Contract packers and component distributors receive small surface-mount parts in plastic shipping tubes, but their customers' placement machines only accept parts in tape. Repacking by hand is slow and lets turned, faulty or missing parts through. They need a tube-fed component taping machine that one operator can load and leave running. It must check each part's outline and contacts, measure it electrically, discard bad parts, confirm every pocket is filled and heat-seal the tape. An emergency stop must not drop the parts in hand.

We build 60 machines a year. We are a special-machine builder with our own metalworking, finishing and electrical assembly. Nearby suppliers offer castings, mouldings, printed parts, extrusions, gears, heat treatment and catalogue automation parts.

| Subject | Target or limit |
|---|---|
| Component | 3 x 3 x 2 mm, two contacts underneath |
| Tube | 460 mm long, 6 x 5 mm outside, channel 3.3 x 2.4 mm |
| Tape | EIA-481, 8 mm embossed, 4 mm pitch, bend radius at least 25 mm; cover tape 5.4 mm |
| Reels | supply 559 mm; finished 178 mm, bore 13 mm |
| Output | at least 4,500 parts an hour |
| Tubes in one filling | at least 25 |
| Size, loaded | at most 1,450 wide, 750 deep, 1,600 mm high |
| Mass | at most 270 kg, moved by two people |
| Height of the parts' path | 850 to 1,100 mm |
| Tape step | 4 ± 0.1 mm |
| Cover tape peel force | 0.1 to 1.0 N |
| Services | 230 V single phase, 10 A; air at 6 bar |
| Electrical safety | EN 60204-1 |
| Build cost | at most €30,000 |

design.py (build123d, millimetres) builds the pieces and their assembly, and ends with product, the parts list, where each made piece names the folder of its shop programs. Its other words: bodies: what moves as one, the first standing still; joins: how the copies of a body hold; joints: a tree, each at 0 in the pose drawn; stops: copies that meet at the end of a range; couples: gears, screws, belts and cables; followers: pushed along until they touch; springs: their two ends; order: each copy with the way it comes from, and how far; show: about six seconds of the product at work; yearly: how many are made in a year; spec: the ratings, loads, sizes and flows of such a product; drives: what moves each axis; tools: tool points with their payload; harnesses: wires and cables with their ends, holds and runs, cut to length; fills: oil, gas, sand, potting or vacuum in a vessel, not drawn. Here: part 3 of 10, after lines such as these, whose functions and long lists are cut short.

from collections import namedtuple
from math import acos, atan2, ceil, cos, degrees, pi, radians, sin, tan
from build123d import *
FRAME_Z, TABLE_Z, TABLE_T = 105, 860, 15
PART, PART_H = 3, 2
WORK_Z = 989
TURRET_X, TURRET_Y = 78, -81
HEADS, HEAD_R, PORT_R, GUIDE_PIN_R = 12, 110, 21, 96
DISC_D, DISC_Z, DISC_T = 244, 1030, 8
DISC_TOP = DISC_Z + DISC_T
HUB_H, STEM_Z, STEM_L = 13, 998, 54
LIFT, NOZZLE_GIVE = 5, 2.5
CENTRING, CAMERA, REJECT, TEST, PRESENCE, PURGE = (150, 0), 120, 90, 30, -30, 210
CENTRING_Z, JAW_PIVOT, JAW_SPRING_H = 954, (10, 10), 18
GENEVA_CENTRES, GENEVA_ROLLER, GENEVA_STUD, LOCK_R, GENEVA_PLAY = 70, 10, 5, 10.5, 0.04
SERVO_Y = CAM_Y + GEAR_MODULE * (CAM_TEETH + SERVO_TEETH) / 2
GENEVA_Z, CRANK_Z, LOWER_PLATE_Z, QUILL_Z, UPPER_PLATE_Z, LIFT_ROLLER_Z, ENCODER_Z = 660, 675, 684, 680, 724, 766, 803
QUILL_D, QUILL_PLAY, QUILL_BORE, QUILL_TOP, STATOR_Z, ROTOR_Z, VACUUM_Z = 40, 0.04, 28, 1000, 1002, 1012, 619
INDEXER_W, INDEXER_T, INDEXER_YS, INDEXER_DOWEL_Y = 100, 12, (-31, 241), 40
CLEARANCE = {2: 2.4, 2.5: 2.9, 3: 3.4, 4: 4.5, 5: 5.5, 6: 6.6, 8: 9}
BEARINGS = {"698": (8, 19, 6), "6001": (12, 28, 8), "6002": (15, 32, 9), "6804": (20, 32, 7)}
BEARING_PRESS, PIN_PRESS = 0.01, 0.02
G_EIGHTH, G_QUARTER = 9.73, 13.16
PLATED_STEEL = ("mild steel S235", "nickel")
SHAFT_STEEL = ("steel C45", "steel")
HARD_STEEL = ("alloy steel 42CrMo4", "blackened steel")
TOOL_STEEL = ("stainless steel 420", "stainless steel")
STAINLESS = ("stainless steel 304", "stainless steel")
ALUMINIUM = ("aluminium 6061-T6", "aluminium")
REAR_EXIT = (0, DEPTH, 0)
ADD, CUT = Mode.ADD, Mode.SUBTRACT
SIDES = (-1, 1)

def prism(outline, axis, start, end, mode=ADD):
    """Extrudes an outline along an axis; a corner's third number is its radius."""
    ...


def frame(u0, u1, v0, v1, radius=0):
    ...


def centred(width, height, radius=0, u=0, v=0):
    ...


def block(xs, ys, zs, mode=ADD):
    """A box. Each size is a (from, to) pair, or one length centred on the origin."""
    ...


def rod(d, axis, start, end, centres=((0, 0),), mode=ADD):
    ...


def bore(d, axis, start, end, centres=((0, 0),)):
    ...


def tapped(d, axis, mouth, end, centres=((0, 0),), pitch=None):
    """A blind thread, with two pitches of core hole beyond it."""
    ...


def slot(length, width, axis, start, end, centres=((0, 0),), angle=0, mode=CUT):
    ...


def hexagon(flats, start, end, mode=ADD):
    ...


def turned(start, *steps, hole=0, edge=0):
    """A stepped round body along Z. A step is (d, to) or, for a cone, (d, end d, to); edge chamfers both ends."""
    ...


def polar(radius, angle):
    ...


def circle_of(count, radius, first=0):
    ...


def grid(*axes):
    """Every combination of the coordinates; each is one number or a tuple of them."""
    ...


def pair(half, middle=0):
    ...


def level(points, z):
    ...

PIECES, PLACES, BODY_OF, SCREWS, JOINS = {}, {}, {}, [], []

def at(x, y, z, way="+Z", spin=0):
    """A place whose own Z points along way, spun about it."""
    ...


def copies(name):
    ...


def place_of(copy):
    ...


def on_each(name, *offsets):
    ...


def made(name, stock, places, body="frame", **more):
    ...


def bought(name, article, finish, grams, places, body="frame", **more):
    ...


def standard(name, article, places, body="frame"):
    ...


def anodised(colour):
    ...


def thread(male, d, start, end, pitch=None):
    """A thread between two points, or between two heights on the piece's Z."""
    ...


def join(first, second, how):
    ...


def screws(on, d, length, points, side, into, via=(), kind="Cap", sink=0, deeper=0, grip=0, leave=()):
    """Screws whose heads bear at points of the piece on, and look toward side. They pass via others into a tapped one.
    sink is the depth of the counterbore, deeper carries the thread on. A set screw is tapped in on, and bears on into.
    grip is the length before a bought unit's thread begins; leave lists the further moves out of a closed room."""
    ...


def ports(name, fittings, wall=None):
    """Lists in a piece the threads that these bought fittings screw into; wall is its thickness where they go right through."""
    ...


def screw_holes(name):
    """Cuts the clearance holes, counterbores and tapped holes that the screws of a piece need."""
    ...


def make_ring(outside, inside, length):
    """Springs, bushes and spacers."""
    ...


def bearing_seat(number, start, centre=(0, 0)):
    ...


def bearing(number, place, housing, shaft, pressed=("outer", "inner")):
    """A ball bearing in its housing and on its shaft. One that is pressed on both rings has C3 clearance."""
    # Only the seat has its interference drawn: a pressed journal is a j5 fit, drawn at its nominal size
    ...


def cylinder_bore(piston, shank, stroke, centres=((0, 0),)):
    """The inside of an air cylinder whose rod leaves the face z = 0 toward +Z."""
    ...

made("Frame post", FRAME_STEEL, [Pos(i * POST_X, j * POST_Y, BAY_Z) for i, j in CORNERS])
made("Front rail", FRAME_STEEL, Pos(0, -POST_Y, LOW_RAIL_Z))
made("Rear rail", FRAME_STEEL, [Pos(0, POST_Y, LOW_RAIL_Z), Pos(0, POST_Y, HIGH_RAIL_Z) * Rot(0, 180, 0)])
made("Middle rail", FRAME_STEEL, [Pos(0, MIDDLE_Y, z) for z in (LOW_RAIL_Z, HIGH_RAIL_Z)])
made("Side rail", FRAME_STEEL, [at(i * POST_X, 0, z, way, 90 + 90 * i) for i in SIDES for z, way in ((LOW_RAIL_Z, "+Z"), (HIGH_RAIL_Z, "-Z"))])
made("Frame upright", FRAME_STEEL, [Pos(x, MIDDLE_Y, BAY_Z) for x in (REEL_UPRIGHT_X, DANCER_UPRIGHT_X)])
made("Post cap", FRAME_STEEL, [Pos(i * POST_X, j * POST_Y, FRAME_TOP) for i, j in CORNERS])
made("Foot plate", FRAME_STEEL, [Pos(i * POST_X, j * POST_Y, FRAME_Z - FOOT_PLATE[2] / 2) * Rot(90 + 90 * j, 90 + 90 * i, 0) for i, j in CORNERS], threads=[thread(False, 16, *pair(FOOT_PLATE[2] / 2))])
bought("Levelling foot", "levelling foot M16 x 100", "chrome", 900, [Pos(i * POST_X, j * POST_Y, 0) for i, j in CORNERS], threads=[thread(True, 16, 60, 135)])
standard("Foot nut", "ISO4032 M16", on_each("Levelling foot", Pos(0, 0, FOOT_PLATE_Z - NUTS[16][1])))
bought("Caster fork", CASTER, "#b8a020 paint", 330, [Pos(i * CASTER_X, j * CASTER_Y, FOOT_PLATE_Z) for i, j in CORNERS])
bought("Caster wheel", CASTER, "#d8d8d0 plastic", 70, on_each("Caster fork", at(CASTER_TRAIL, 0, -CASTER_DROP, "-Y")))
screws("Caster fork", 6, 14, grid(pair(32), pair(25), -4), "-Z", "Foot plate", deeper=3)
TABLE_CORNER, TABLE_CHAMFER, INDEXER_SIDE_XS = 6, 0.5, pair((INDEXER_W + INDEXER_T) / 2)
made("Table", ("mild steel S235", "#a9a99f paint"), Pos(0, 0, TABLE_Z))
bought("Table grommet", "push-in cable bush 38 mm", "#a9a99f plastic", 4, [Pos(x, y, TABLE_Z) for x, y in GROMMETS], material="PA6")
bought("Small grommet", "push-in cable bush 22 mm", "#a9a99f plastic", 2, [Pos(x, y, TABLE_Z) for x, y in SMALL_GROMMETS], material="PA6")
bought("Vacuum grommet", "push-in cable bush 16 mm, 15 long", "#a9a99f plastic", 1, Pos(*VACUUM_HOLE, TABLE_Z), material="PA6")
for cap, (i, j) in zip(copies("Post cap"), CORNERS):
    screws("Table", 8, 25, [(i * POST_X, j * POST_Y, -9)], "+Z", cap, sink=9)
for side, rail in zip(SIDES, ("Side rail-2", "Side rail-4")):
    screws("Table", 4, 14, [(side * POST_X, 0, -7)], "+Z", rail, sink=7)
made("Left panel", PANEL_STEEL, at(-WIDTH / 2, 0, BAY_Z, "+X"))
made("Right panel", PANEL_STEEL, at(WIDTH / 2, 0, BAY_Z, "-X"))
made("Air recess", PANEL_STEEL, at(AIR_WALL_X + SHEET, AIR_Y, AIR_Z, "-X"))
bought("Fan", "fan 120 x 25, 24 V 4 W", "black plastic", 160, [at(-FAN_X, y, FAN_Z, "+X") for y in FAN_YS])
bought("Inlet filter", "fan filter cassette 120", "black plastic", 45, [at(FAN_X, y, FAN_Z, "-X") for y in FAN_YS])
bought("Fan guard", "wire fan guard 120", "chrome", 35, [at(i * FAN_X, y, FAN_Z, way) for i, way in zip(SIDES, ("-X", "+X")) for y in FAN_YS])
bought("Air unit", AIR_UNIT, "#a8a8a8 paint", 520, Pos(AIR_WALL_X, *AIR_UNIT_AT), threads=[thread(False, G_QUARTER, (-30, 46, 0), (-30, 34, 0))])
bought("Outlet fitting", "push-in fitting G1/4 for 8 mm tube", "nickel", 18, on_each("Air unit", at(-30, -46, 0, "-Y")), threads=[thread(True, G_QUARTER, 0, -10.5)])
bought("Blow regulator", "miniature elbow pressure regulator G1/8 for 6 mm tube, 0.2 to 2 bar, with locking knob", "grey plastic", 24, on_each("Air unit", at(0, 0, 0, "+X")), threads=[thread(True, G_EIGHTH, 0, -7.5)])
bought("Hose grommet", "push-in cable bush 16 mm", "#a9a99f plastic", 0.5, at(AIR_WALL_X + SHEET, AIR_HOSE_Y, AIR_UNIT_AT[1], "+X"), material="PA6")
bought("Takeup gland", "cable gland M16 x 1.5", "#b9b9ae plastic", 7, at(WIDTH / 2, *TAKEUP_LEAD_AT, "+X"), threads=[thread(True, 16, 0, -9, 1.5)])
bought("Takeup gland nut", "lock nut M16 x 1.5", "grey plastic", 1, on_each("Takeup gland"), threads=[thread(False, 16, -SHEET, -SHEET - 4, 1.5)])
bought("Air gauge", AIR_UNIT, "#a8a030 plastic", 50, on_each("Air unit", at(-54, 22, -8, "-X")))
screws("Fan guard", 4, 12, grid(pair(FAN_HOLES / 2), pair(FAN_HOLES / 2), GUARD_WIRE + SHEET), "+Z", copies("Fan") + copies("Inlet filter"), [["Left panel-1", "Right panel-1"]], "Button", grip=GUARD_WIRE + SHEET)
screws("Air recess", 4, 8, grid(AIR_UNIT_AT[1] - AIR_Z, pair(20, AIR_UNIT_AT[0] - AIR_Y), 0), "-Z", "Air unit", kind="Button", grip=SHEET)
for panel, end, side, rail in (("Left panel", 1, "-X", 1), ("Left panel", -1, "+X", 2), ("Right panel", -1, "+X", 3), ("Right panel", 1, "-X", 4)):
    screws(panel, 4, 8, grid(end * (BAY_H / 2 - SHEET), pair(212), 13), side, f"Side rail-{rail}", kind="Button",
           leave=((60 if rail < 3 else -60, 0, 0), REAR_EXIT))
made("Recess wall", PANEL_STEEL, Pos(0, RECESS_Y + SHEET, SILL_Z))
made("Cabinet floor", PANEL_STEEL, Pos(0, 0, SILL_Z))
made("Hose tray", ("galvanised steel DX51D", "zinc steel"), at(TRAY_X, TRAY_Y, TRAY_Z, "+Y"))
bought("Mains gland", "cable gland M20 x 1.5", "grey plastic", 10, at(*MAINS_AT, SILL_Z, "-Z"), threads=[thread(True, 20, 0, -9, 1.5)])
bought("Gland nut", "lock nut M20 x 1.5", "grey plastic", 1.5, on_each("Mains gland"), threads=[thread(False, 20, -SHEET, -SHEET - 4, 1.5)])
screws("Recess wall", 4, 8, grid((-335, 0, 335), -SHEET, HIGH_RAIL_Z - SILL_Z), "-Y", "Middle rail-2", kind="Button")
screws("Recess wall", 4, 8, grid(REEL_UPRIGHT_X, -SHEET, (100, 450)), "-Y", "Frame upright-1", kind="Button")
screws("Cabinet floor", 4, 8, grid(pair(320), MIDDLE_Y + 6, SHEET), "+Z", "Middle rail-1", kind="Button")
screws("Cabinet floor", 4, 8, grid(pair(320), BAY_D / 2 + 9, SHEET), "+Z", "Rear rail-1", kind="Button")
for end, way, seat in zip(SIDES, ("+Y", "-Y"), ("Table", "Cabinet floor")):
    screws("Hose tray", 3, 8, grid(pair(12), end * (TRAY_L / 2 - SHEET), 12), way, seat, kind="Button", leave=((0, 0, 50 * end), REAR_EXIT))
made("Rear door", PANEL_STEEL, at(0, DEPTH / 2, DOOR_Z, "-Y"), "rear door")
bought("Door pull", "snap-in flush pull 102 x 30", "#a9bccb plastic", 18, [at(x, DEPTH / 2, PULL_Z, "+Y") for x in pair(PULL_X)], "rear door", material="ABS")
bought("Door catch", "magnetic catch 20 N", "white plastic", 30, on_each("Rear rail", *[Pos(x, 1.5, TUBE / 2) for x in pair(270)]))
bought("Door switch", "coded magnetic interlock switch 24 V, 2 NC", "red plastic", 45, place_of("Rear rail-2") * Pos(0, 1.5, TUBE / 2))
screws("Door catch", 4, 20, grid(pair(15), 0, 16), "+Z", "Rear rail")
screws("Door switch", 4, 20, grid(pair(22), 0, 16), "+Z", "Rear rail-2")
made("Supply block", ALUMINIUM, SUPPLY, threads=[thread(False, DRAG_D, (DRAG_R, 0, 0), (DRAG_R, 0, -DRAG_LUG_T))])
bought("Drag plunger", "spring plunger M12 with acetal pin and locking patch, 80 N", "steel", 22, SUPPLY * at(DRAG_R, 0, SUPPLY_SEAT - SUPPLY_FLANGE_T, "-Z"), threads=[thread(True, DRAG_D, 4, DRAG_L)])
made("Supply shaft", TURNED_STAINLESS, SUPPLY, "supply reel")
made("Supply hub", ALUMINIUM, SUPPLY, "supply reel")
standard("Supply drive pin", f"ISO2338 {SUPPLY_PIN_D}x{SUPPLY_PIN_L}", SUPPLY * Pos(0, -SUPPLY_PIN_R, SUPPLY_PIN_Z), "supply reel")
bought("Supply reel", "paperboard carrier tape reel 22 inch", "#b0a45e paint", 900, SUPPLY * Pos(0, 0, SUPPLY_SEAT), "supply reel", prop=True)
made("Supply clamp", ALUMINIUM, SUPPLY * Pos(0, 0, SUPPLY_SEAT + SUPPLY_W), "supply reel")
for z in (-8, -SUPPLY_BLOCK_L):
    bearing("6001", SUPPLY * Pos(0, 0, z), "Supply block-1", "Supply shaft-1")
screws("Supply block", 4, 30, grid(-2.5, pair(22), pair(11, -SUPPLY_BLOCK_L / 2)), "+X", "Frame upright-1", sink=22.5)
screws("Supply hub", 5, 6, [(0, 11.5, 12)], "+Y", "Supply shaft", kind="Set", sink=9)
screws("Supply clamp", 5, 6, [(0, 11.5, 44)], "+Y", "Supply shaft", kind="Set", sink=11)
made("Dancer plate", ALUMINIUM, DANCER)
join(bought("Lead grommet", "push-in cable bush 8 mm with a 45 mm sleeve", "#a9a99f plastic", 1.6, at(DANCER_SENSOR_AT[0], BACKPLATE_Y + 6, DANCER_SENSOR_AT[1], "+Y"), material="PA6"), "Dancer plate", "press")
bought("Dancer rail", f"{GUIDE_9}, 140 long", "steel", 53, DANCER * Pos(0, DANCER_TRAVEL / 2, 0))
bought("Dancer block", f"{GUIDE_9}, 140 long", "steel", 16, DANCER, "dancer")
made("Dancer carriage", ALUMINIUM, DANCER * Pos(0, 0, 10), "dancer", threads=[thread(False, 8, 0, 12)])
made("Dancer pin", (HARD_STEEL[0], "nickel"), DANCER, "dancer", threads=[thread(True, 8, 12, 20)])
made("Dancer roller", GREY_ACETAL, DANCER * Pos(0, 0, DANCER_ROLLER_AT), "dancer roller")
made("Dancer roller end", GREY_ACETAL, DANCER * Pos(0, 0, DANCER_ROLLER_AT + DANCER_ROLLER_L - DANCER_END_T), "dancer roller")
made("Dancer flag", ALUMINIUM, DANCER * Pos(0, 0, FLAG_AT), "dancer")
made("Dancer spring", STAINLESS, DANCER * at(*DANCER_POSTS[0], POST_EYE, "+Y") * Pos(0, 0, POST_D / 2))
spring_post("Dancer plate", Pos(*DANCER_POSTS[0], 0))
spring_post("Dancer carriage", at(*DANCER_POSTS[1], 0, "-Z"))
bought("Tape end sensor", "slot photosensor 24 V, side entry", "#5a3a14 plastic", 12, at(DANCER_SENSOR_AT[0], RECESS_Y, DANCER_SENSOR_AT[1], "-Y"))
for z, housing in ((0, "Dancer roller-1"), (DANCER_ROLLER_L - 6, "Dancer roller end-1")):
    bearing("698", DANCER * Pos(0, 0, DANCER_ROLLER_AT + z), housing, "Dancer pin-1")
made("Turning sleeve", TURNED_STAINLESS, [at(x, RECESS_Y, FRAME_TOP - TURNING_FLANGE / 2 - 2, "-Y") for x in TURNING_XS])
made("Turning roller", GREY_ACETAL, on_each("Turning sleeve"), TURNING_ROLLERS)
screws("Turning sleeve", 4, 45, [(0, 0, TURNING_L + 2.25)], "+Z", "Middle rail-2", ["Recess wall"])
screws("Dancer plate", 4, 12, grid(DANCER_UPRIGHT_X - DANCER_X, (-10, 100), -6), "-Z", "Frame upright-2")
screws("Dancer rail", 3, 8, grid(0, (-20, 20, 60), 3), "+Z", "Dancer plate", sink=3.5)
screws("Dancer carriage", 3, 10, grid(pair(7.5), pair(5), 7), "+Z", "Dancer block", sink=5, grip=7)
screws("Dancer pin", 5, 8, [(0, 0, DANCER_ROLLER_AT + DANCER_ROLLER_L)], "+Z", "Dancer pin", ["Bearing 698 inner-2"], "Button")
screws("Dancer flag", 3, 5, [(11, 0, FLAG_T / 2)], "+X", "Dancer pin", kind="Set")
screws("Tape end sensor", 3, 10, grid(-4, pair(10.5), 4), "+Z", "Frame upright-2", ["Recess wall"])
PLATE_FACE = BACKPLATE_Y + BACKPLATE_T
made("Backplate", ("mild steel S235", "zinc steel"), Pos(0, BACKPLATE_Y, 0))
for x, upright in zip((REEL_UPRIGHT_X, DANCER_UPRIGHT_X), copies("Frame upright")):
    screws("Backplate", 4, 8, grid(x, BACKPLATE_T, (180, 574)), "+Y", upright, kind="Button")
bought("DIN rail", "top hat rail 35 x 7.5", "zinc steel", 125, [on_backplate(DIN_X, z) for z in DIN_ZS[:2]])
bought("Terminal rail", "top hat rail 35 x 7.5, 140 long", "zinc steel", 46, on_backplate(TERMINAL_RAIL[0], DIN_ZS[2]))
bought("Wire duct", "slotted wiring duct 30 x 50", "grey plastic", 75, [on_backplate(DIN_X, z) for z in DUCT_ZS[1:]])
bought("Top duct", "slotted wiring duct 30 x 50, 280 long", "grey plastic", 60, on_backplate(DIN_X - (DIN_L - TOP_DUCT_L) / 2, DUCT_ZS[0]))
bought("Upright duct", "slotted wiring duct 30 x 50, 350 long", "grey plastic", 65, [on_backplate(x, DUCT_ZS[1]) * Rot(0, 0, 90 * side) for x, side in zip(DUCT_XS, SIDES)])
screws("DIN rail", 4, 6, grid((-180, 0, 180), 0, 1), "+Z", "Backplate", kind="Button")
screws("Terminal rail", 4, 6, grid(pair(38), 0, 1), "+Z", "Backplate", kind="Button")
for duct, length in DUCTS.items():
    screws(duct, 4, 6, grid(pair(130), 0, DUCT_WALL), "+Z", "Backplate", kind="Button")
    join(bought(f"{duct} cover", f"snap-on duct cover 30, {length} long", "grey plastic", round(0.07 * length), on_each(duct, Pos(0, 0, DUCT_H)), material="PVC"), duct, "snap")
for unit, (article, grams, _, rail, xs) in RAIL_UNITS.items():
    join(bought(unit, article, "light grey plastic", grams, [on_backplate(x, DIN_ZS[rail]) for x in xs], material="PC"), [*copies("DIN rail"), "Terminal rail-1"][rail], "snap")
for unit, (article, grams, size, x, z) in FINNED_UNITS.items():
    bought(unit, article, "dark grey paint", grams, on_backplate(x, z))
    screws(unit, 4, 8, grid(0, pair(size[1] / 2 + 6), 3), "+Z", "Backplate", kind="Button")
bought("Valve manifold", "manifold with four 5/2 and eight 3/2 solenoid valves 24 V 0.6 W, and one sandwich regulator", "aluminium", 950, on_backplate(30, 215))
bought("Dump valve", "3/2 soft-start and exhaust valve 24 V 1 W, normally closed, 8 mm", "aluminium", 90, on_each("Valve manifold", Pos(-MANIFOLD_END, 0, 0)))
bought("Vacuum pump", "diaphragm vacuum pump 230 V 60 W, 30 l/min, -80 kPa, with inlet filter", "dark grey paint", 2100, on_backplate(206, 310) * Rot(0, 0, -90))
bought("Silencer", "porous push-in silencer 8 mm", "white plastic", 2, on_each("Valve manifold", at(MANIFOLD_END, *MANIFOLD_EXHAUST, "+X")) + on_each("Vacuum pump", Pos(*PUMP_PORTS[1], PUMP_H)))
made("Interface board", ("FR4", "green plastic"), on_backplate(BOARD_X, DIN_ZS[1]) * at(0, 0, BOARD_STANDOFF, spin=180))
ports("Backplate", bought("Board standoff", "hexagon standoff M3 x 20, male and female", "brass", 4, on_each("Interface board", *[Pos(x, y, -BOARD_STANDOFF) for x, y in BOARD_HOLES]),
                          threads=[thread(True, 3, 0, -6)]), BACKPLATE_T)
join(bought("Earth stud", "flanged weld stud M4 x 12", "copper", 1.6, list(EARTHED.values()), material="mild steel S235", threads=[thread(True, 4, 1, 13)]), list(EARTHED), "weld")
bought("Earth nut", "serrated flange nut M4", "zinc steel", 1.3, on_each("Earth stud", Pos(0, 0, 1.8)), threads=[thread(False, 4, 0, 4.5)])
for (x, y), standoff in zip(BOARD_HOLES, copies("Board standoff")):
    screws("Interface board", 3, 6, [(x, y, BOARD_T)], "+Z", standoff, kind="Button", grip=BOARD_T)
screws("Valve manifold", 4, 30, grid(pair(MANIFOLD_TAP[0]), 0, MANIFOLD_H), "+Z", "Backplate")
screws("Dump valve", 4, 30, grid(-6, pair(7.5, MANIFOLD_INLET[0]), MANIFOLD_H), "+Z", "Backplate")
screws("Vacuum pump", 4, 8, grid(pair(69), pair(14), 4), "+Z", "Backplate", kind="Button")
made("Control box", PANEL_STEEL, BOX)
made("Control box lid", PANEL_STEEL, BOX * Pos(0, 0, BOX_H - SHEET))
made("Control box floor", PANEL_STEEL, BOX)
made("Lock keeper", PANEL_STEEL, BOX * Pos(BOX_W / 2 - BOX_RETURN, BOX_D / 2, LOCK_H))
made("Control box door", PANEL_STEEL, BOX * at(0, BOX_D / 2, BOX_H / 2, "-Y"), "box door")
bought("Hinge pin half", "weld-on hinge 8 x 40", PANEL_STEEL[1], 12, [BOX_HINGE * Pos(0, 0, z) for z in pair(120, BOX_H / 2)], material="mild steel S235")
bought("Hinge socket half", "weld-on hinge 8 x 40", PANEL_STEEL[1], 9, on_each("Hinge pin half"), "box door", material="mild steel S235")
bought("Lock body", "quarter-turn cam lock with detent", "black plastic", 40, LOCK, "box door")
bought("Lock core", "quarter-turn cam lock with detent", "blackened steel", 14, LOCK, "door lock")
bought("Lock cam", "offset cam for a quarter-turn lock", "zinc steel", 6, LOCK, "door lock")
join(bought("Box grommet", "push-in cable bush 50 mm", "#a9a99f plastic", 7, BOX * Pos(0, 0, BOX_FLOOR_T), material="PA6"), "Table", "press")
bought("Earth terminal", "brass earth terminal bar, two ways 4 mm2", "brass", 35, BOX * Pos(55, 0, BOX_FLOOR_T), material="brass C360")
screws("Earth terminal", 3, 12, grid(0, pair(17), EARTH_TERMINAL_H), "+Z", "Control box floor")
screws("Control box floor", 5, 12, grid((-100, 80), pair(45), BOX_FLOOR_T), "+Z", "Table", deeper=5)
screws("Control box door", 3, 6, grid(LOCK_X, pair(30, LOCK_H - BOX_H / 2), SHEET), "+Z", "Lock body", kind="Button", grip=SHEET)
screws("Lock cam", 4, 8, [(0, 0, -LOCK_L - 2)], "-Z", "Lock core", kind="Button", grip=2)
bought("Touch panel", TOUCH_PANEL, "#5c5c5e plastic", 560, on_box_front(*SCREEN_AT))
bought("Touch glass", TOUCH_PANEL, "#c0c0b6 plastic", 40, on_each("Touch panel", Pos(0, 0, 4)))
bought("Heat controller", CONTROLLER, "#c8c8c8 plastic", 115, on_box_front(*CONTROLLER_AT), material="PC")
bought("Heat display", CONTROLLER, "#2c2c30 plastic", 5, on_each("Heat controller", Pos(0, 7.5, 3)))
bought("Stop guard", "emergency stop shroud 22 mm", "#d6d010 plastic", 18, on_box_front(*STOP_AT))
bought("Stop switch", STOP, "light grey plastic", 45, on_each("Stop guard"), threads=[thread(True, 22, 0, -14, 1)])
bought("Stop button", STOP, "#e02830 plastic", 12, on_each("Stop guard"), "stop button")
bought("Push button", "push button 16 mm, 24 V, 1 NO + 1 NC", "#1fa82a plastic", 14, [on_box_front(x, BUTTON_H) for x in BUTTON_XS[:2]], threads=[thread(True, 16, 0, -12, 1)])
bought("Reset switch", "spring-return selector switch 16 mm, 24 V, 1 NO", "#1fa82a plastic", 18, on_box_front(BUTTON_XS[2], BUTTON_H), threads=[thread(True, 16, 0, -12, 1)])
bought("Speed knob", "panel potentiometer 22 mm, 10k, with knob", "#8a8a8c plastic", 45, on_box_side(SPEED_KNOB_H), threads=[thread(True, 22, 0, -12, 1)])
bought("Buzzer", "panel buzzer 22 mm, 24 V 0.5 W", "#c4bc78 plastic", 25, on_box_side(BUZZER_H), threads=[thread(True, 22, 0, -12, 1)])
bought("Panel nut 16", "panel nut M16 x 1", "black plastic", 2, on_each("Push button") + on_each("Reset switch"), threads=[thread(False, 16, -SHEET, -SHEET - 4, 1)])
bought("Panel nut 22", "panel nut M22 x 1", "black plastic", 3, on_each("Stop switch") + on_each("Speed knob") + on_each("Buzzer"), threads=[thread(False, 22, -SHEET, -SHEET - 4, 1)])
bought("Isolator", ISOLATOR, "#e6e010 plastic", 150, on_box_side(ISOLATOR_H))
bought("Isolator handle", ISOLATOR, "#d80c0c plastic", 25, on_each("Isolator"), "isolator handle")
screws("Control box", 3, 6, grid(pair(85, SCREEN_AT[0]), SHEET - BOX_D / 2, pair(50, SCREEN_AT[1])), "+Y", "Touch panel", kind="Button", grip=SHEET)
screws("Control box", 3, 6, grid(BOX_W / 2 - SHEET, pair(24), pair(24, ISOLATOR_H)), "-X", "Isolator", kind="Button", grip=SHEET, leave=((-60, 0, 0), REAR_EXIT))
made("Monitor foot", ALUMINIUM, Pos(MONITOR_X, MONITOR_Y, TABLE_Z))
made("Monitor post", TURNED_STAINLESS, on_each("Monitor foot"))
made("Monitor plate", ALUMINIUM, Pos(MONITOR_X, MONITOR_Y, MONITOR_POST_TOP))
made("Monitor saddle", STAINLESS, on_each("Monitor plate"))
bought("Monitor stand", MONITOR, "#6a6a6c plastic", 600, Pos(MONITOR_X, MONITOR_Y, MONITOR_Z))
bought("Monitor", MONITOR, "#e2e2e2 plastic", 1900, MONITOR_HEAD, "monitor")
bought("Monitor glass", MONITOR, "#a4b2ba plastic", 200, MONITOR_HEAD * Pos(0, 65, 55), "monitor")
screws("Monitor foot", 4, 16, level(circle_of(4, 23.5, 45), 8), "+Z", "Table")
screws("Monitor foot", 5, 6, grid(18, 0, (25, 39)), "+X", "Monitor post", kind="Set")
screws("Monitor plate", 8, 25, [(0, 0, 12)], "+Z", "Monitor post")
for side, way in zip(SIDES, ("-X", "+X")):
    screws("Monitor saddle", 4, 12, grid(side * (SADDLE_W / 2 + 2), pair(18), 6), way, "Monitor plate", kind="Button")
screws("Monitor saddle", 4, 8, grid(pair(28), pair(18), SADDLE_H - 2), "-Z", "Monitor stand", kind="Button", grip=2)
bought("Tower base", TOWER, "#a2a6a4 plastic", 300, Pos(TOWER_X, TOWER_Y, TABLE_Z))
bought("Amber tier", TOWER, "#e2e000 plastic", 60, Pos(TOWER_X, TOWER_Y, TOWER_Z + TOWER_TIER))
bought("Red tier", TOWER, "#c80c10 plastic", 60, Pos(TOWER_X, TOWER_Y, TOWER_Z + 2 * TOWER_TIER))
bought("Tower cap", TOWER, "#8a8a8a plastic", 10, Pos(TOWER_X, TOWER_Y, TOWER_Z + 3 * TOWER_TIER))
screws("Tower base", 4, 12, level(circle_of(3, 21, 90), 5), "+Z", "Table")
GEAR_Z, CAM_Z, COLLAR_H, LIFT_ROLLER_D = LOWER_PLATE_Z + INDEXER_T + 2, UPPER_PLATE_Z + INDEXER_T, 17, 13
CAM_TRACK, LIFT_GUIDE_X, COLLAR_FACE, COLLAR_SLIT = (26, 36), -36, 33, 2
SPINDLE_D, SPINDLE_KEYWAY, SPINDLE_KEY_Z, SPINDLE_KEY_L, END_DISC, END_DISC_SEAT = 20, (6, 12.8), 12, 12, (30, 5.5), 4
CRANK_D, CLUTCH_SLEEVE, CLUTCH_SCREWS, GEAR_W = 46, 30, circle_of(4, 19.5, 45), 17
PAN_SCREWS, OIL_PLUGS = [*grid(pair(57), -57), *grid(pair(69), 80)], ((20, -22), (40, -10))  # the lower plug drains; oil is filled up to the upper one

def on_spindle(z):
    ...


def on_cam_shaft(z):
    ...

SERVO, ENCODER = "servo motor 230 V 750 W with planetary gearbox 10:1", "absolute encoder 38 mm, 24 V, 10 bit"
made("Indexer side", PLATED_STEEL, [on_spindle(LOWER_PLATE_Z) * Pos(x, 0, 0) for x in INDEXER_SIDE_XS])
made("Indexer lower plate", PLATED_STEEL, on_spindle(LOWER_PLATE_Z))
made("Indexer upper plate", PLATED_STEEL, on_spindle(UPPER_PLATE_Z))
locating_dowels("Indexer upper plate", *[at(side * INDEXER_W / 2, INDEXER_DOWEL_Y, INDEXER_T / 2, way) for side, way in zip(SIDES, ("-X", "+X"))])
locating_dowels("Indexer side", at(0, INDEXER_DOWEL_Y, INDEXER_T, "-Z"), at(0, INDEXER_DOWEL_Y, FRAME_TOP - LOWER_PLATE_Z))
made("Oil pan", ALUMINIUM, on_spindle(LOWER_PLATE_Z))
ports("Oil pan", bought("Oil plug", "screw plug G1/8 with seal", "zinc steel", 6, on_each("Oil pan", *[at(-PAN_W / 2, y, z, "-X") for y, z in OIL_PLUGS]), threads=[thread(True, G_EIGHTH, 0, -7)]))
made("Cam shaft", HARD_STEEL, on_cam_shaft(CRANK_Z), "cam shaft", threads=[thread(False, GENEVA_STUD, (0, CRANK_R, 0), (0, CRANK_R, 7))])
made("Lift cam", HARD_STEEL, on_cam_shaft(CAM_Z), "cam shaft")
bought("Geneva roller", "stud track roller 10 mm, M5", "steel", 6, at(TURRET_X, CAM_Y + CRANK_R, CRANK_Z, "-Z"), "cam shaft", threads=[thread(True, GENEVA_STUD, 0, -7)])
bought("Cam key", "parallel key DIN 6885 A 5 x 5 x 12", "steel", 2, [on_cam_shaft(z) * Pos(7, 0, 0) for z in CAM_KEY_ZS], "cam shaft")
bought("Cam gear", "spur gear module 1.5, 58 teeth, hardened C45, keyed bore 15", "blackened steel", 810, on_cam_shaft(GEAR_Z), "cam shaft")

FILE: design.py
bought("Servo pinion", "spur gear module 1.5, 34 teeth, hardened C45, bore 30 with four screw holes", "blackened steel", 170, Pos(TURRET_X, SERVO_Y, GEAR_Z), "servo")
bought("Overload clutch", "ball-detent overload clutch, keyed bore 20, set to 1.5 N m", "blackened steel", 280, on_each("Servo pinion"), "servo")
bought("Servo case", SERVO, "black paint", 4700, Pos(TURRET_X, SERVO_Y, LOWER_PLATE_Z))
bought("Servo shaft", SERVO, "steel", 175, on_each("Servo case"), "servo")
made("Encoder bridge", ALUMINIUM, on_cam_shaft(ENCODER_Z))
bought("Encoder", ENCODER, "black paint", 110, on_cam_shaft(ENCODER_Z))
bought("Encoder shaft", ENCODER, "steel", 8, on_cam_shaft(ENCODER_Z - 19), "cam shaft")
bought("Encoder coupling", "beam coupling 16 x 20, bores 6", "aluminium", 8, on_cam_shaft(ENCODER_Z - 31), "cam shaft")
bearing("6002", on_cam_shaft(LOWER_PLATE_Z), "Indexer lower plate-1", "Cam shaft-1")
bearing("6002", on_cam_shaft(CAM_Z - 9), "Indexer upper plate-1", "Cam shaft-1")
for plate, side, way in zip(copies("Indexer side"), SIDES, ("-X", "+X")):
    screws("Indexer lower plate", 6, 20, grid(side * INDEXER_SIDE_XS[1], (-15, 110, 226), 7), "-Z", plate, sink=7)
    screws(plate, 5, 25, grid(side * INDEXER_T / 2, (-15, 95), UPPER_PLATE_Z - LOWER_PLATE_Z + INDEXER_T / 2), way, "Indexer upper plate")
    screws(plate, 4, 20, grid(side * INDEXER_T / 2, pair(14, GENEVA_CENTRES), ENCODER_Z - LOWER_PLATE_Z - 4), way, "Encoder bridge")
    screws("Table", 6, 20, grid(place_of(plate).position.X, tuple(TURRET_Y + y for y in (-15, 90, 226)), -7), "+Z", plate, sink=7)
screws("Indexer lower plate", 6, 16, [(x, y + SERVO_Y - TURRET_Y, INDEXER_T - 6.5) for x, y in circle_of(4, 35, 45)], "+Z", "Servo case", sink=6.5, grip=INDEXER_T - 6.5,
       leave=((0, 0, 45), REAR_EXIT))
for x, y in PAN_SCREWS:
    screws("Indexer lower plate", 4, 20, [(x, y, INDEXER_T)], "+Z", "Oil pan", leave=((x / 3, 0, 0), REAR_EXIT))
screws("Encoder bridge", 3, 12, level(circle_of(3, 15), -8), "-Z", "Encoder", grip=8)
screws("Cam gear", 4, 8, [(0, 15.5, 21.5)], "+Y", "Cam shaft", kind="Set", sink=2)
screws("Servo pinion", 3, 20, level(CLUTCH_SCREWS, 4), "-Z", "Overload clutch", sink=4, grip=GEAR_W - 4)
screws("Overload clutch", 4, 8, [(0, 18, GEAR_W + 5)], "+Y", "Servo shaft", kind="Set", sink=6)
screws("Lift cam", 6, 20, [(0, 27.5, 9)], "+Y", "Cam shaft", kind="Set", sink=9)
screws("Encoder coupling", 3, 5, [(0, 8, 3.5)], "+Y", "Cam shaft", kind="Set")
screws("Encoder coupling", 3, 5, [(0, 8, 16.5)], "+Y", "Encoder shaft", kind="Set")


# ---------------------------------------------------------------- Turret
# A groove in the valve stator gives the heads their vacuum, each through an orifice in the hub.
# At the reject, place and purge stations a head is cut off from the groove and stands on a port with a valve of its own.

HEAD_ANGLES = [360 * k / HEADS for k in range(HEADS)]
NOZZLES = [f"nozzle {k + 1}" for k in range(HEADS)]
COLUMN_H, QUILL_BUSH_L, VALVE_D, VALVE_SPRING_R, BLOW_OFFS = 129, 30, 78, 24, (REJECT, PURGE, 270)
BUSH_FLANGE_T, BUSH_TOP, STEM_COLLAR = 4, DISC_TOP + 6, 17
NOZZLE_SPRING_L = DISC_Z - BUSH_FLANGE_T - STEM_Z - STEM_COLLAR
HOSE_D, HOSE_SEAT = 4, 5
QUILL_FLANGE_T, STATOR_BORE, ROTOR_BORE, FLOATING_SEAT = 10, 23.7, 23.55, 32
VACUUM_FEED, VALVE_FACE_D, VALVE_PORT, VALVE_LAND, VALVE_GROOVE, ORIFICE = 160, 58, 2, 1.5, (3, 1.5), 0.7
SPINDLE_SEAT_D, SPINDLE_SEATS = SPINDLE_D - 0.01, ((END_DISC_SEAT + 0.5, QUILL_Z - GENEVA_Z + 12), (QUILL_TOP - GENEVA_Z - 12, QUILL_TOP - GENEVA_Z))
SPACER_L, SPACER_BORE = QUILL_TOP - QUILL_Z - 2 * BEARINGS["6804"][2], 20.4
VACUUM_W, VACUUM_L, VACUUM_TAP, VACUUM_OUTLET, ELBOW_MOUTH = 34, 47.5, 31.5, 14, (18, 0, 10)
STEM_D, STEM_GUIDE_D, BUSH_SEAT, CLAMP_SLIT = 5.97, 6, 13, 1
STEM_SHOULDER = STEM_COLLAR + NOZZLE_SPRING_L - NOZZLE_GIVE
DISC_DOWEL = polar(32, 45)
FLANGE_RELIEF = 0.2  # the spindle's flange lies under the rotor's lapped face, so the disc seats on that alone and seals the ports


def on_heads(radius, z):
    return [on_spindle(z) * Rot(0, 0, angle) * Pos(radius, 0, 0) for angle in HEAD_ANGLES]


def make_turret_column():
    with BuildPart() as p:
        turned(-10, (55.96, 0), (100, 12), (62, 58), (60, COLUMN_H), hole=QUILL_D + 2, edge=0.5)
        bore(QUILL_D + 4, "Z", COLUMN_H - QUILL_BUSH_L, COLUMN_H)
        screw_holes("Turret column")
    return p.part


def make_quill():
    length = QUILL_TOP - QUILL_Z
    with BuildPart() as p:
        turned(0, (QUILL_D - QUILL_PLAY, length - QUILL_FLANGE_T), (60, length), hole=QUILL_BORE, edge=0.8)
        bore(FLOATING_SEAT, "Z", 0, 8)  # H6: the lower bearing floats endwise
        bearing_seat("6804", length - 7)
        bore(5.5, "Z", length - 6, length, circle_of(3, VALVE_SPRING_R, 60))
        bore(3 - PIN_PRESS, "Z", length - 7.5, length, circle_of(3, VALVE_SPRING_R))
    return p.part


def make_turret_spindle():
    """It slides into the inner rings, and is relieved between its two seats."""
    top, ((end, lower), (upper, shoulder)) = DISC_Z - GENEVA_Z, SPINDLE_SEATS
    with BuildPart() as p:
        turned(end, (SPINDLE_SEAT_D, lower), (19.5, upper), (SPINDLE_SEAT_D, shoulder), (23.5, top - 8), (38, top - FLANGE_RELIEF), (SPINDLE_D - 0.02, top + 7), edge=0.5)
        slot(SPINDLE_KEY_L, 6, "X", 6.5, 11, [(0, SPINDLE_KEY_Z)], 90)
        screw_holes("Turret spindle")
    return p.part


def make_bearing_spacer():
    with BuildPart() as p:
        turned(0, (23.5, 2), (25, SPACER_L - 2), (23.5, SPACER_L), hole=SPACER_BORE)
    return p.part


def make_vacuum_distributor():
    """Shares the pump among the turret, the valve manifold and the pressure switch."""
    half = VACUUM_W / 2
    with BuildPart() as p:
        block(VACUUM_W, (0, VACUUM_L), (-17, 8))
        tapped(G_EIGHTH, "Y", VACUUM_L, VACUUM_L - 9)
        bore(6, "Y", VACUUM_OUTLET - 4, VACUUM_L)
        for side, y in ((-1, VACUUM_OUTLET), (-1, VACUUM_TAP), (1, VACUUM_TAP)):
            tapped(5, "X", side * half, side * (half - 6), [(y, 0)])
            bore(3, "X", 0, side * half, [(y, 0)])
        screw_holes("Vacuum distributor")
    return p.part


def make_vacuum_elbow():
    """It swivels on its threaded nipple."""
    with BuildPart() as p:
        turned(-4, (5, 0), (8, ELBOW_MOUTH[2]))
        hexagon(8.5, 0, 4)
        rod(10, "X", -5, ELBOW_MOUTH[0], [ELBOW_MOUTH[1:]])
        bore(3, "Z", -4, ELBOW_MOUTH[2])
        bore(4, "X", -2, ELBOW_MOUTH[0], [ELBOW_MOUTH[1:]])
        bore(6, "X", 6, ELBOW_MOUTH[0], [ELBOW_MOUTH[1:]])
    return p.part


def make_throttle():
    """A push-in fitting with a needle and a check valve in its swivelling body."""
    with BuildPart() as p:
        turned(-4, (5, 0), (HOSE_D + 4, HOSE_D + 10))
        hexagon(HOSE_D + 4.5, 0, 4)
        rod(5, "X", 0, 8, [(0, 8)])
        rod(6.5, "X", 8, 11, [(0, 8)])
        bore(HOSE_D / 2, "Z", -4, 4)
        bore(HOSE_D, "Z", 4, HOSE_D + 10)
    return p.part


def make_push_fitting(thread_d, hose_d):
    length = hose_d + 10
    with BuildPart() as p:
        turned(-0.8 * thread_d, (thread_d, 0), (hose_d + 4, length))
        hexagon(hose_d + 4.5, 0, 4)
        bore(hose_d / 2, "Z", -thread_d, length)
        bore(hose_d, "Z", 4, length)
    return p.part


def stator_port(angle):
    return Rot(0, 0, angle) * at(VALVE_D / 2, 0, (ROTOR_Z - STATOR_Z) / 2, "+X")


def make_valve_stator():
    """The groove goes round each port. The land between them is narrower than a rotor's hole, so a passing head never loses its vacuum."""
    thick, (width, depth), stations = ROTOR_Z - STATOR_Z, VALVE_GROOVE, [polar(PORT_R, angle) for angle in BLOW_OFFS]
    with BuildPart() as p:
        turned(0, (VALVE_D, thick - 0.5), (VALVE_FACE_D, thick), hole=STATOR_BORE, edge=0.3)
        with BuildSketch(Plane.XY.offset(thick)):
            Circle(PORT_R + width / 2)
            Circle(PORT_R - width / 2, mode=CUT)
            with Locations(*stations):
                Circle(VALVE_PORT / 2 + VALVE_LAND + width)
                Circle(VALVE_PORT / 2 + VALVE_LAND, mode=CUT)
        extrude(amount=-depth, mode=CUT)
        bore(VALVE_PORT, "Z", thick / 2, thick, stations)
        bore(2.5, "Z", thick / 2, thick, [polar(PORT_R, VACUUM_FEED)])
        with Locations(*map(stator_port, (*BLOW_OFFS, VACUUM_FEED))):
            CounterBoreHole(2.1, 2.5, 5, 6.6)
            Hole(1.5, VALVE_D / 2 - PORT_R + 2)
        bore(3.1, "Z", 0, 4, circle_of(3, VALVE_SPRING_R))
    return p.part


def make_valve_rotor():
    thick = DISC_Z - ROTOR_Z
    with BuildPart() as p:
        turned(0, (VALVE_D, thick), hole=ROTOR_BORE, edge=0.5)
        bore(38.1, "Z", thick - 8, thick)
        bore(VALVE_PORT, "Z", 0, thick, circle_of(HEADS, PORT_R))
        bore(4 - PIN_PRESS, "Z", thick - 7, thick, [DISC_DOWEL])
        screw_holes("Valve rotor")
    return p.part


def make_turret_disc():
    window_r, window_half = (42, 85), 27
    with BuildPart() as p:
        turned(0, (DISC_D, DISC_T), hole=SPINDLE_D, edge=0.5)
        with BuildSketch() as windows:
            Circle(window_r[1])
            Circle(window_r[0], mode=CUT)
            for angle in range(0, 360, 90):
                Polygon((0, 0), polar(DISC_D, angle + window_half), polar(DISC_D, angle + 90 - window_half), align=None, mode=CUT)
            fillet(windows.vertices(), 7)
        extrude(amount=DISC_T, mode=CUT)
        for d, centres in ((BUSH_SEAT, circle_of(HEADS, HEAD_R)), (14, circle_of(HEADS, HEAD_R, 180 / HEADS)), (3 - PIN_PRESS, circle_of(HEADS, GUIDE_PIN_R)),
                           (VALVE_PORT, circle_of(HEADS, PORT_R)), (18, circle_of(4, 76, 45)), (11, circle_of(4, 48, 45)), (4.02, [DISC_DOWEL])):
            bore(d, "Z", 0, DISC_T, centres)
        screw_holes("Turret disc")
    return p.part


def make_turret_hub():
    """An empty head draws 3.4 l/min through its orifice. A groove takes the first head's vacuum to the test coupling."""
    with BuildPart() as p:
        turned(0, (76, 8), (51, HUB_H), hole=G_QUARTER, edge=0.5)
        bore(24, "Z", 0, 1.5)
        slot(14, 3, "Z", 0, 0.5, [(PORT_R - 5.5, 0)])
        bore(ORIFICE, "Z", 0, HUB_H, circle_of(HEADS, PORT_R))
        bore(VALVE_PORT, "Z", 2.5, HUB_H, circle_of(HEADS, PORT_R))
        tapped(3, "Z", HUB_H, HUB_H - 5, circle_of(HEADS, PORT_R))
        screw_holes("Turret hub")
    return p.part


def make_test_coupling():
    with BuildPart() as p:
        turned(-8, (G_QUARTER, 0), (15, 18), (18, 28), (15, 31))
        hexagon(17, 0, 6)
        bore(10, "Z", 14, 31)
    return p.part


def make_nozzle_bush():
    with BuildPart() as p:
        turned(0, (BUSH_SEAT - 0.05, BUSH_TOP - DISC_Z))
        prism(centred(13, 28, 2), "Z", -BUSH_FLANGE_T, 0)
        bore(STEM_GUIDE_D, "Z", -BUSH_FLANGE_T, BUSH_TOP - DISC_Z)
        screw_holes("Nozzle bush")
    return p.part


def make_nozzle_stem():
    with BuildPart() as p:
        turned(0, (9.5, 11), (8.7, 12), (9.5, STEM_COLLAR), (6.7, STEM_SHOULDER), (STEM_D, STEM_L), hole=2.5, edge=0.4)
        for side in SIDES:
            block((side * 4, side * 5), 10, (11, STEM_COLLAR - 1), CUT)
        bore(3.3, "Z", 0, 31)
        tapped(5, "Z", 0, 7)
        bore(3, "Z", STEM_L - 5, STEM_L)
    return p.part


def make_nozzle_tip():
    with BuildPart() as p:
        seat = STEM_Z - WORK_Z
        turned(0, (2.2, 2.5), (2.2, 6.5, seat - 1), (6.5, seat), (3.8, seat + 1.3), (5, seat + 5.5), (5, 4, seat + 6), hole=1.2)
        bore(1.6, "Z", 4, seat + 6)
    return p.part


def make_valve_spring():
    return make_ring(5, 3.8, STATOR_Z - QUILL_TOP + 6)


def make_nozzle_spring():
    return make_ring(8, 7, NOZZLE_SPRING_L)


def make_nozzle_clamp():
    thick, pin = 6, GUIDE_PIN_R - HEAD_R
    with BuildPart() as p:
        block((-17, 9), 12, (0, thick))
        bore(STEM_D, "Z", 0, thick)
        block((0, 9), CLAMP_SLIT, (0, thick), CUT)
        slot(10, 3.05, "Z", 0, thick, [(pin - 2.5, 0)])
        bore(CLEARANCE[2.5], "Y", -6, 0, [(5.8, thick / 2)])
        screw_holes("Nozzle clamp")
    return p.part


def make_hose_fitting():
    with BuildPart() as p:
        turned(-3.5, (3, 0), (5.6, 10))
        hexagon(6, 0, 2.5)
        bore(1.6, "Z", -3.5, 10)
        bore(HOSE_D, "Z", HOSE_SEAT, 10)
    return p.part


def make_nozzle_hose():
    """From the seat of the fitting on the hub to that on the nozzle."""
    span, spring_line, far_seat = HEAD_R - PORT_R, 10, STEM_Z + STEM_L - DISC_TOP - HUB_H
    with BuildPart() as p:
        with BuildLine(Plane.XZ):
            Line((0, 0), (0, spring_line))
            ThreePointArc((0, spring_line), (span / 2, spring_line + span / 2), (span, spring_line))
            Line((span, spring_line), (span, far_seat))
        with BuildSketch():
            Circle(HOSE_D / 2)
            Circle(1.25, mode=CUT)
        sweep()
    return p.part


FITTINGS = {}
FITTING_KINDS = {  # article, grams
    "Air fitting": ("push-in fitting M5 for 4 mm tube", 3),
    "Exhaust throttle": ("one-way flow control M5 for 4 mm tube, meter-out", 5),
    "Supply throttle": ("one-way flow control M5 for 4 mm tube, meter-in", 5),
    "Vacuum outlet": ("push-in fitting M5 for 6 mm tube", 5),
    "Vacuum elbow": ("push-in swivel elbow M5 for 6 mm tube", 7),
}

def air_fittings(name, *seats, kind="Air fitting"):
    """Screws an M5 fitting into these ports of each copy of a piece."""
    article, grams = FITTING_KINDS[kind]
    for copy in copies(name):
        FITTINGS.setdefault(copy, []).extend(bought(kind, article, "nickel", grams, [place_of(copy) * seat for seat in seats], BODY_OF[copy], threads=[thread(True, 5, 0, -4)]))
    ports(name, FITTINGS[f"{name}-1"][-len(seats):])


def make_cylinder_switch():
    with BuildPart() as p:
        prism(centred(6, 20, 1), "Z", 0, 3)
        screw_holes("Cylinder switch")
    return p.part


def cylinder_switches(cylinder, *seats):
    """They sense the magnet in the piston at an end of its stroke."""
    for switch in bought("Cylinder switch", "reed switch for air cylinders 24 V", "black plastic", 2, [place_of(cylinder) * seat for seat in seats]):
        screws(switch, 2, 6, [(0, 7, 3)], "+Z", cylinder, grip=3)


def air_ports(name):
    """The tapped ports of a bought cylinder."""
    with Locations(*[PLACES[name][0].inverse() * place_of(fitting) for fitting in FITTINGS[f"{name}-1"]]):
        for d, depth in ((5, 4.5), (1.5, 12)):
            Cylinder(d / 2, depth, align=(Align.CENTER, Align.CENTER, Align.MAX), mode=CUT)


SPRING_WIRE = STAINLESS
made("Turret column", PLATED_STEEL, on_spindle(TABLE_Z))
bought("Quill bush", "wrapped PTFE-lined bush 40 x 44 x 30", "bronze", 60, on_spindle(TABLE_Z + COLUMN_H - QUILL_BUSH_L))
bought("Indexer bush", "wrapped PTFE-lined bush 40 x 44 x 12", "bronze", 24, on_spindle(LOWER_PLATE_Z))
made("Quill", SHAFT_STEEL, on_spindle(QUILL_Z), "quill")
made("Lift collar", ALUMINIUM, on_spindle(LIFT_ROLLER_Z), "quill", threads=[thread(False, 5, (0, COLLAR_FACE, 0), (0, COLLAR_FACE - 9, 0))])
bought("Lift roller", "stud track roller 13 mm, M5", "steel", 10, at(TURRET_X, TURRET_Y + COLLAR_FACE, LIFT_ROLLER_Z, "+Y"), "quill", threads=[thread(True, 5, 0, -8)])
bought("Ball bush", "linear ball bush 8 x 15 x 17", "steel", 11, on_spindle(LIFT_ROLLER_Z - COLLAR_H / 2) * Pos(LIFT_GUIDE_X, 0, 0), "quill")
bought("Lift guide pin", "linear shaft 8 h6 x 60, hardened to 60 HRC and ground", "steel", 24, on_spindle(UPPER_PLATE_Z) * Pos(LIFT_GUIDE_X, 0, 0))
made("Turret spindle", SHAFT_STEEL, on_spindle(GENEVA_Z), "turret")
made("Bearing spacer", SHAFT_STEEL, on_spindle(QUILL_Z + BEARINGS["6804"][2]), "turret")
made("Geneva wheel", HARD_STEEL, on_spindle(GENEVA_Z), "turret")
bought("Spindle key", "parallel key DIN 6885 A 6 x 6 x 12", "steel", 3, on_spindle(GENEVA_Z + SPINDLE_KEY_Z) * Pos(9.5, 0, 0), "turret")
made("Spindle end disc", SHAFT_STEEL, on_spindle(GENEVA_Z + END_DISC_SEAT), "turret")
made("Vacuum distributor", ALUMINIUM, Pos(TURRET_X, PLATE_FACE, VACUUM_Z))
bought("Vacuum fitting", "push-in fitting G1/8 for 8 mm tube", "nickel", 14, on_each("Vacuum distributor", at(0, VACUUM_L, 0, "+Y", 30)), threads=[thread(True, G_EIGHTH, 0, -7.5)])
ports("Vacuum distributor", ["Vacuum fitting-1"])
air_fittings("Vacuum distributor", at(-VACUUM_W / 2, VACUUM_OUTLET, 0, "-X"), kind="Vacuum outlet")
air_fittings("Vacuum distributor", at(-VACUUM_W / 2, VACUUM_TAP, 0, "-X"), at(VACUUM_W / 2, VACUUM_TAP, 0, "+X"))
made("Valve stator", ("PEEK", "#c9c5b8 plastic"), on_spindle(STATOR_Z), "quill")
air_fittings("Valve stator", *map(stator_port, BLOW_OFFS[:2]))
air_fittings("Valve stator", stator_port(BLOW_OFFS[2]), kind="Supply throttle")  # the placing puff is set to 0.6 l/min
air_fittings("Valve stator", stator_port(VACUUM_FEED), kind="Vacuum elbow")
made("Valve spring", SPRING_WIRE, [on_spindle(QUILL_TOP - 6) * Pos(x, y, 0) for x, y in circle_of(3, VALVE_SPRING_R, 60)], "quill")
standard("Stator pin", "ISO2338 3x12", [on_spindle(QUILL_TOP - 7) * Pos(x, y, 0) for x, y in circle_of(3, VALVE_SPRING_R)], "quill")
made("Valve rotor", TOOL_STEEL, on_spindle(ROTOR_Z), "turret")
made("Turret disc", anodised("#9a9a9a"), on_spindle(DISC_Z), "turret")
made("Turret hub", anodised("#9a9a9a"), on_spindle(DISC_TOP), "turret", threads=[thread(False, G_QUARTER, HUB_H, 1.5)])
bought("Test coupling", "self-sealing push-in fitting G1/4 for 10 mm tube", "nickel", 28, on_spindle(DISC_TOP + HUB_H), "turret", threads=[thread(True, G_QUARTER, 0, -8)])
made("Nozzle bush", ("phosphor bronze", "nickel"), on_heads(HEAD_R, DISC_Z), "turret")
made("Nozzle stem", TOOL_STEEL, on_heads(HEAD_R, STEM_Z), NOZZLES, threads=[thread(False, 5, 0, 7)])
made("Nozzle tip", ("PEEK ESD", "#8c8a84 plastic"), on_heads(HEAD_R, WORK_Z), NOZZLES, threads=[thread(True, 5, STEM_Z - WORK_Z + 1.3, STEM_Z - WORK_Z + 6)])
made("Nozzle spring", SPRING_WIRE, on_heads(HEAD_R, STEM_Z + STEM_COLLAR), "turret")
made("Nozzle clamp", ALUMINIUM, on_heads(HEAD_R, BUSH_TOP), NOZZLES)
standard("Nozzle pin", "ISO2338 3x20", on_heads(GUIDE_PIN_R, DISC_Z), "turret")
bought("Hose fitting", "push-in fitting M3 for 4 mm tube", "nickel", 1.2, on_heads(PORT_R, DISC_TOP + HUB_H) + on_heads(HEAD_R, STEM_Z + STEM_L), HEADS * ["turret"] + NOZZLES, threads=[thread(True, 3, 0, -3.5)])
bought("Nozzle hose", "PU hose 4 x 2.5", "#d40a0a plastic", 1.5, on_heads(PORT_R, DISC_TOP + HUB_H + HOSE_SEAT), "turret", material="TPU", tube=HOSE_D)
standard("Disc dowel", "ISO2338 4x12", on_spindle(DISC_Z - 6) * Pos(*DISC_DOWEL, 0), "turret")
ports("Turret hub", copies("Hose fitting")[:HEADS])
ports("Nozzle stem", [copies("Hose fitting")[HEADS]])
join("Disc dowel", "Valve rotor", "press")
join("Quill bush", "Turret column", "press")
join("Indexer bush", "Indexer lower plate", "press")
join("Lift collar", "Quill", "clamp")
join("Ball bush", "Lift collar", "press")
join("Lift guide pin", "Indexer upper plate", "press")
join("Stator pin", "Quill", "press")
join("Nozzle pin", "Turret disc", "press")
join("Nozzle clamp", "Nozzle stem", "clamp")
join("Nozzle hose", copies("Hose fitting")[:HEADS], "press")  # a collet grips each end, and the hose bends as its nozzle gives
bearing("6804", on_spindle(QUILL_TOP - 7), "Quill-1", "Turret spindle-1", pressed=["outer"])
bearing("6804", on_spindle(QUILL_Z), "Quill-1", "Turret spindle-1", pressed=[])
screws("Turret column", 6, 16, level(circle_of(4, 41, 45), 5.5), "+Z", "Table", sink=6.5, deeper=3)
screws("Spindle end disc", 8, 20, [(0, 0, -END_DISC[1])], "-Z", "Turret spindle", kind="Countersunk", leave=(REAR_EXIT,))
screws("Vacuum distributor", 4, 45, grid(pair(11.5), VACUUM_L - 9, -11), "+Y", "Backplate", sink=9, leave=((0, 10, 0), (150, 0, 0), REAR_EXIT))
screws("Lift collar", 5, 20, [(12, -32, 0)], "+X", "Lift collar", deeper=3)
screws("Turret spindle", 3, 14, level(circle_of(4, 15, 45), DISC_Z - FLANGE_RELIEF - GENEVA_Z), "+Z", "Valve rotor", kind="Countersunk")
screws("Turret hub", 4, 20, level(circle_of(4, 32), 4), "+Z", "Valve rotor", ["Turret disc"], sink=4)
screws("Nozzle bush", 2.5, 10, grid(0, pair(11), -BUSH_FLANGE_T), "-Z", "Turret disc", deeper=2)
screws("Nozzle clamp", 2.5, 12, [(5.8, -6, 3)], "-Y", "Nozzle clamp")


# ---------------------------------------------------------------- Stations round the turret


def station(angle, z=TABLE_Z, facing=None):
    """Under the nozzle at that angle, with X pointing away from the turret."""
    return on_spindle(z) * Pos(*polar(HEAD_R, angle), 0) * Rot(0, 0, angle if facing is None else facing)


CENTRING_PLATE_T, CENTRING_STROKE, JAW_T, JAW_WALL = 6, 5, 5, (17, 20)
JAW_SPRING_L, JAW_SPRING_SEAT = JAW_WALL[0] - 11, 3.2
CONES = [f"centring cone {k + 1}" for k in range(len(CENTRING))]
JAWS = [f"jaw {k + 1}" for k in range(4 * len(CENTRING))]


def make_centring_stand():
    height = CENTRING_Z - CENTRING_PLATE_T - TABLE_Z
    with BuildPart() as p:
        prism([(18, 0), (44, 0), (44, 8), (30, 8), (30, height), (18, height)], "Y", -18, 18)
        slot(30, 8, "X", 18, 30, [(0, 45)], 90)
        screw_holes("Centring stand")
    return p.part


def make_centring_plate():
    with BuildPart() as p:
        prism(frame(-22, 30, -20, 20, 3), "Z", -CENTRING_PLATE_T, 0)
        bore(10, "Z", -CENTRING_PLATE_T, 0)
        screw_holes("Centring plate")
    return p.part


def make_centring_body():
    arm, height, (inner, outer), (pivot_r, pivot_z) = 14, 23, JAW_WALL, JAW_PIVOT
    with BuildPart() as p:
        with BuildSketch() as cross:
            Rectangle(2 * outer, arm)
            Rectangle(arm, 2 * outer)
            fillet([v for v in cross.vertices() if Vector(v).length < 15], 2)
        extrude(amount=height)
        with BuildSketch() as foot:
            add(cross.sketch)
            Circle(14.5)
            fillet([v for v in foot.vertices() if Vector(v).length < 15], 3.2)
        extrude(amount=8)
        bore(15, "Z", 0, height)
        for axis, size in (("X", (2 * inner, JAW_T + 0.1)), ("Y", (JAW_T + 0.1, 2 * inner))):
            prism(centred(*size, 2), "Z", 5, height, CUT)
            bore(2 - PIN_PRESS, axis, -outer, outer, grid(pair(pivot_r), pivot_z))
        screw_holes("Centring body")
    return p.part


def make_centring_jaw():
    top, tip = WORK_Z - 0.2 - CENTRING_Z, PART / 2 + 0.02
    with BuildPart() as p:
        prism([(7.5, 6.5), (12.5, 6.5), (12.5, 24), (19, 26), (19, top), (tip, top), (tip, top - 1.6), (7.5, 31.5), (7.5, 27), (4, 24.4), (4, 24), (7.5, 21.5)], "Y", -JAW_T / 2, JAW_T / 2)
        for side in SIDES:
            prism([(tip, side * 1.2), (tip + 3, side * JAW_T / 2), (tip, side * JAW_T / 2)], "Z", 30, top, CUT)
        bore(2.02, "Y", -JAW_T, JAW_T, [JAW_PIVOT])
        bore(JAW_SPRING_SEAT, "X", 11, 12.5, [(0, JAW_SPRING_H)])
        bore(2.5, "Z", top - 2, top, grid((10.5, 16), 0))
    return p.part


def make_jaw_spring():
    return make_ring(3, 2.4, JAW_SPRING_L)


def make_centring_cone():
    with BuildPart() as p:
        turned(0, (12, 9.5), (12, 7, 17.5))
        tapped(3, "Z", 0, 8)
    return p.part


def make_pin_cylinder():
    with BuildPart() as p:
        turned(-28, (12, -CENTRING_PLATE_T), (10, 0))
        cylinder_bore(6, 4, CENTRING_STROKE)
        air_ports("Pin cylinder")
    return p.part


PIN_CYLINDER = "pin air cylinder 6 x 5 with return spring, M10 nose"
made("Centring stand", ALUMINIUM, [station(angle) for angle in CENTRING])
made("Centring plate", ALUMINIUM, [station(angle, CENTRING_Z) for angle in CENTRING], threads=[thread(False, 10, 0, -CENTRING_PLATE_T, 1)])
made("Centring body", ALUMINIUM, on_each("Centring plate"))
bought("Pin cylinder", PIN_CYLINDER, "nickel", 14, on_each("Centring plate"), threads=[thread(True, 10, 0, -CENTRING_PLATE_T, 1)])
bought("Pin cylinder rod", PIN_CYLINDER, "steel", 2, on_each("Centring plate", Pos(0, 0, -CENTRING_STROKE)), CONES, threads=[thread(True, 3, 13, 18)])
made("Centring cone", TOOL_STEEL, on_each("Centring plate", Pos(0, 0, 8)), CONES, threads=[thread(False, 3, 0, 8)])
made("Centring jaw", TOOL_STEEL, on_each("Centring plate", *[Rot(0, 0, angle) for angle in range(0, 360, 90)]), JAWS)
standard("Jaw pin", "ISO2338 2x14", on_each("Centring jaw", at(JAW_PIVOT[0], -7, JAW_PIVOT[1], "+Y")))
made("Jaw spring", SPRING_WIRE, on_each("Centring jaw", at(11, 0, JAW_SPRING_H, "+X")))
air_fittings("Pin cylinder", at(0, 0, -28, "-Z", 90), kind="Supply throttle")
join("Jaw pin", "Centring body", "press")
screws("Centring stand", 4, 12, grid(38, pair(11), 4), "+Z", "Table", sink=4)
screws("Centring plate", 4, 12, grid(24.5, pair(12), -4), "+Z", "Centring stand", sink=4)
screws("Centring plate", 3, 10, level(circle_of(2, 11, 45), -CENTRING_PLATE_T), "-Z", "Centring body")
for (x, y), way in zip(circle_of(4, JAW_WALL[1]), ("+X", "+Y", "-X", "-Y")):
    screws("Centring body", 4, 3, [(x, y, JAW_SPRING_H)], way, copies("Jaw spring")[3::4], kind="Set")

CAMERA_SPAN, CAMERA_W, CAMERA_BASE_T, CAMERA_AXIS, CAMERA_LEGS, CAMERA_PASSAGE = (-24, 208), 45, 8, 14.5, (60, 180), 190
PRISM, PRISM_BOX_END, PRISM_BOX_H, HOOD_H, RING_LIGHT_LEAD = 25, 32, 44, 76, (20, 0)
HOOD_SPAN = (PRISM_BOX_END + 3.5, CAMERA_SPAN[1] - 1)
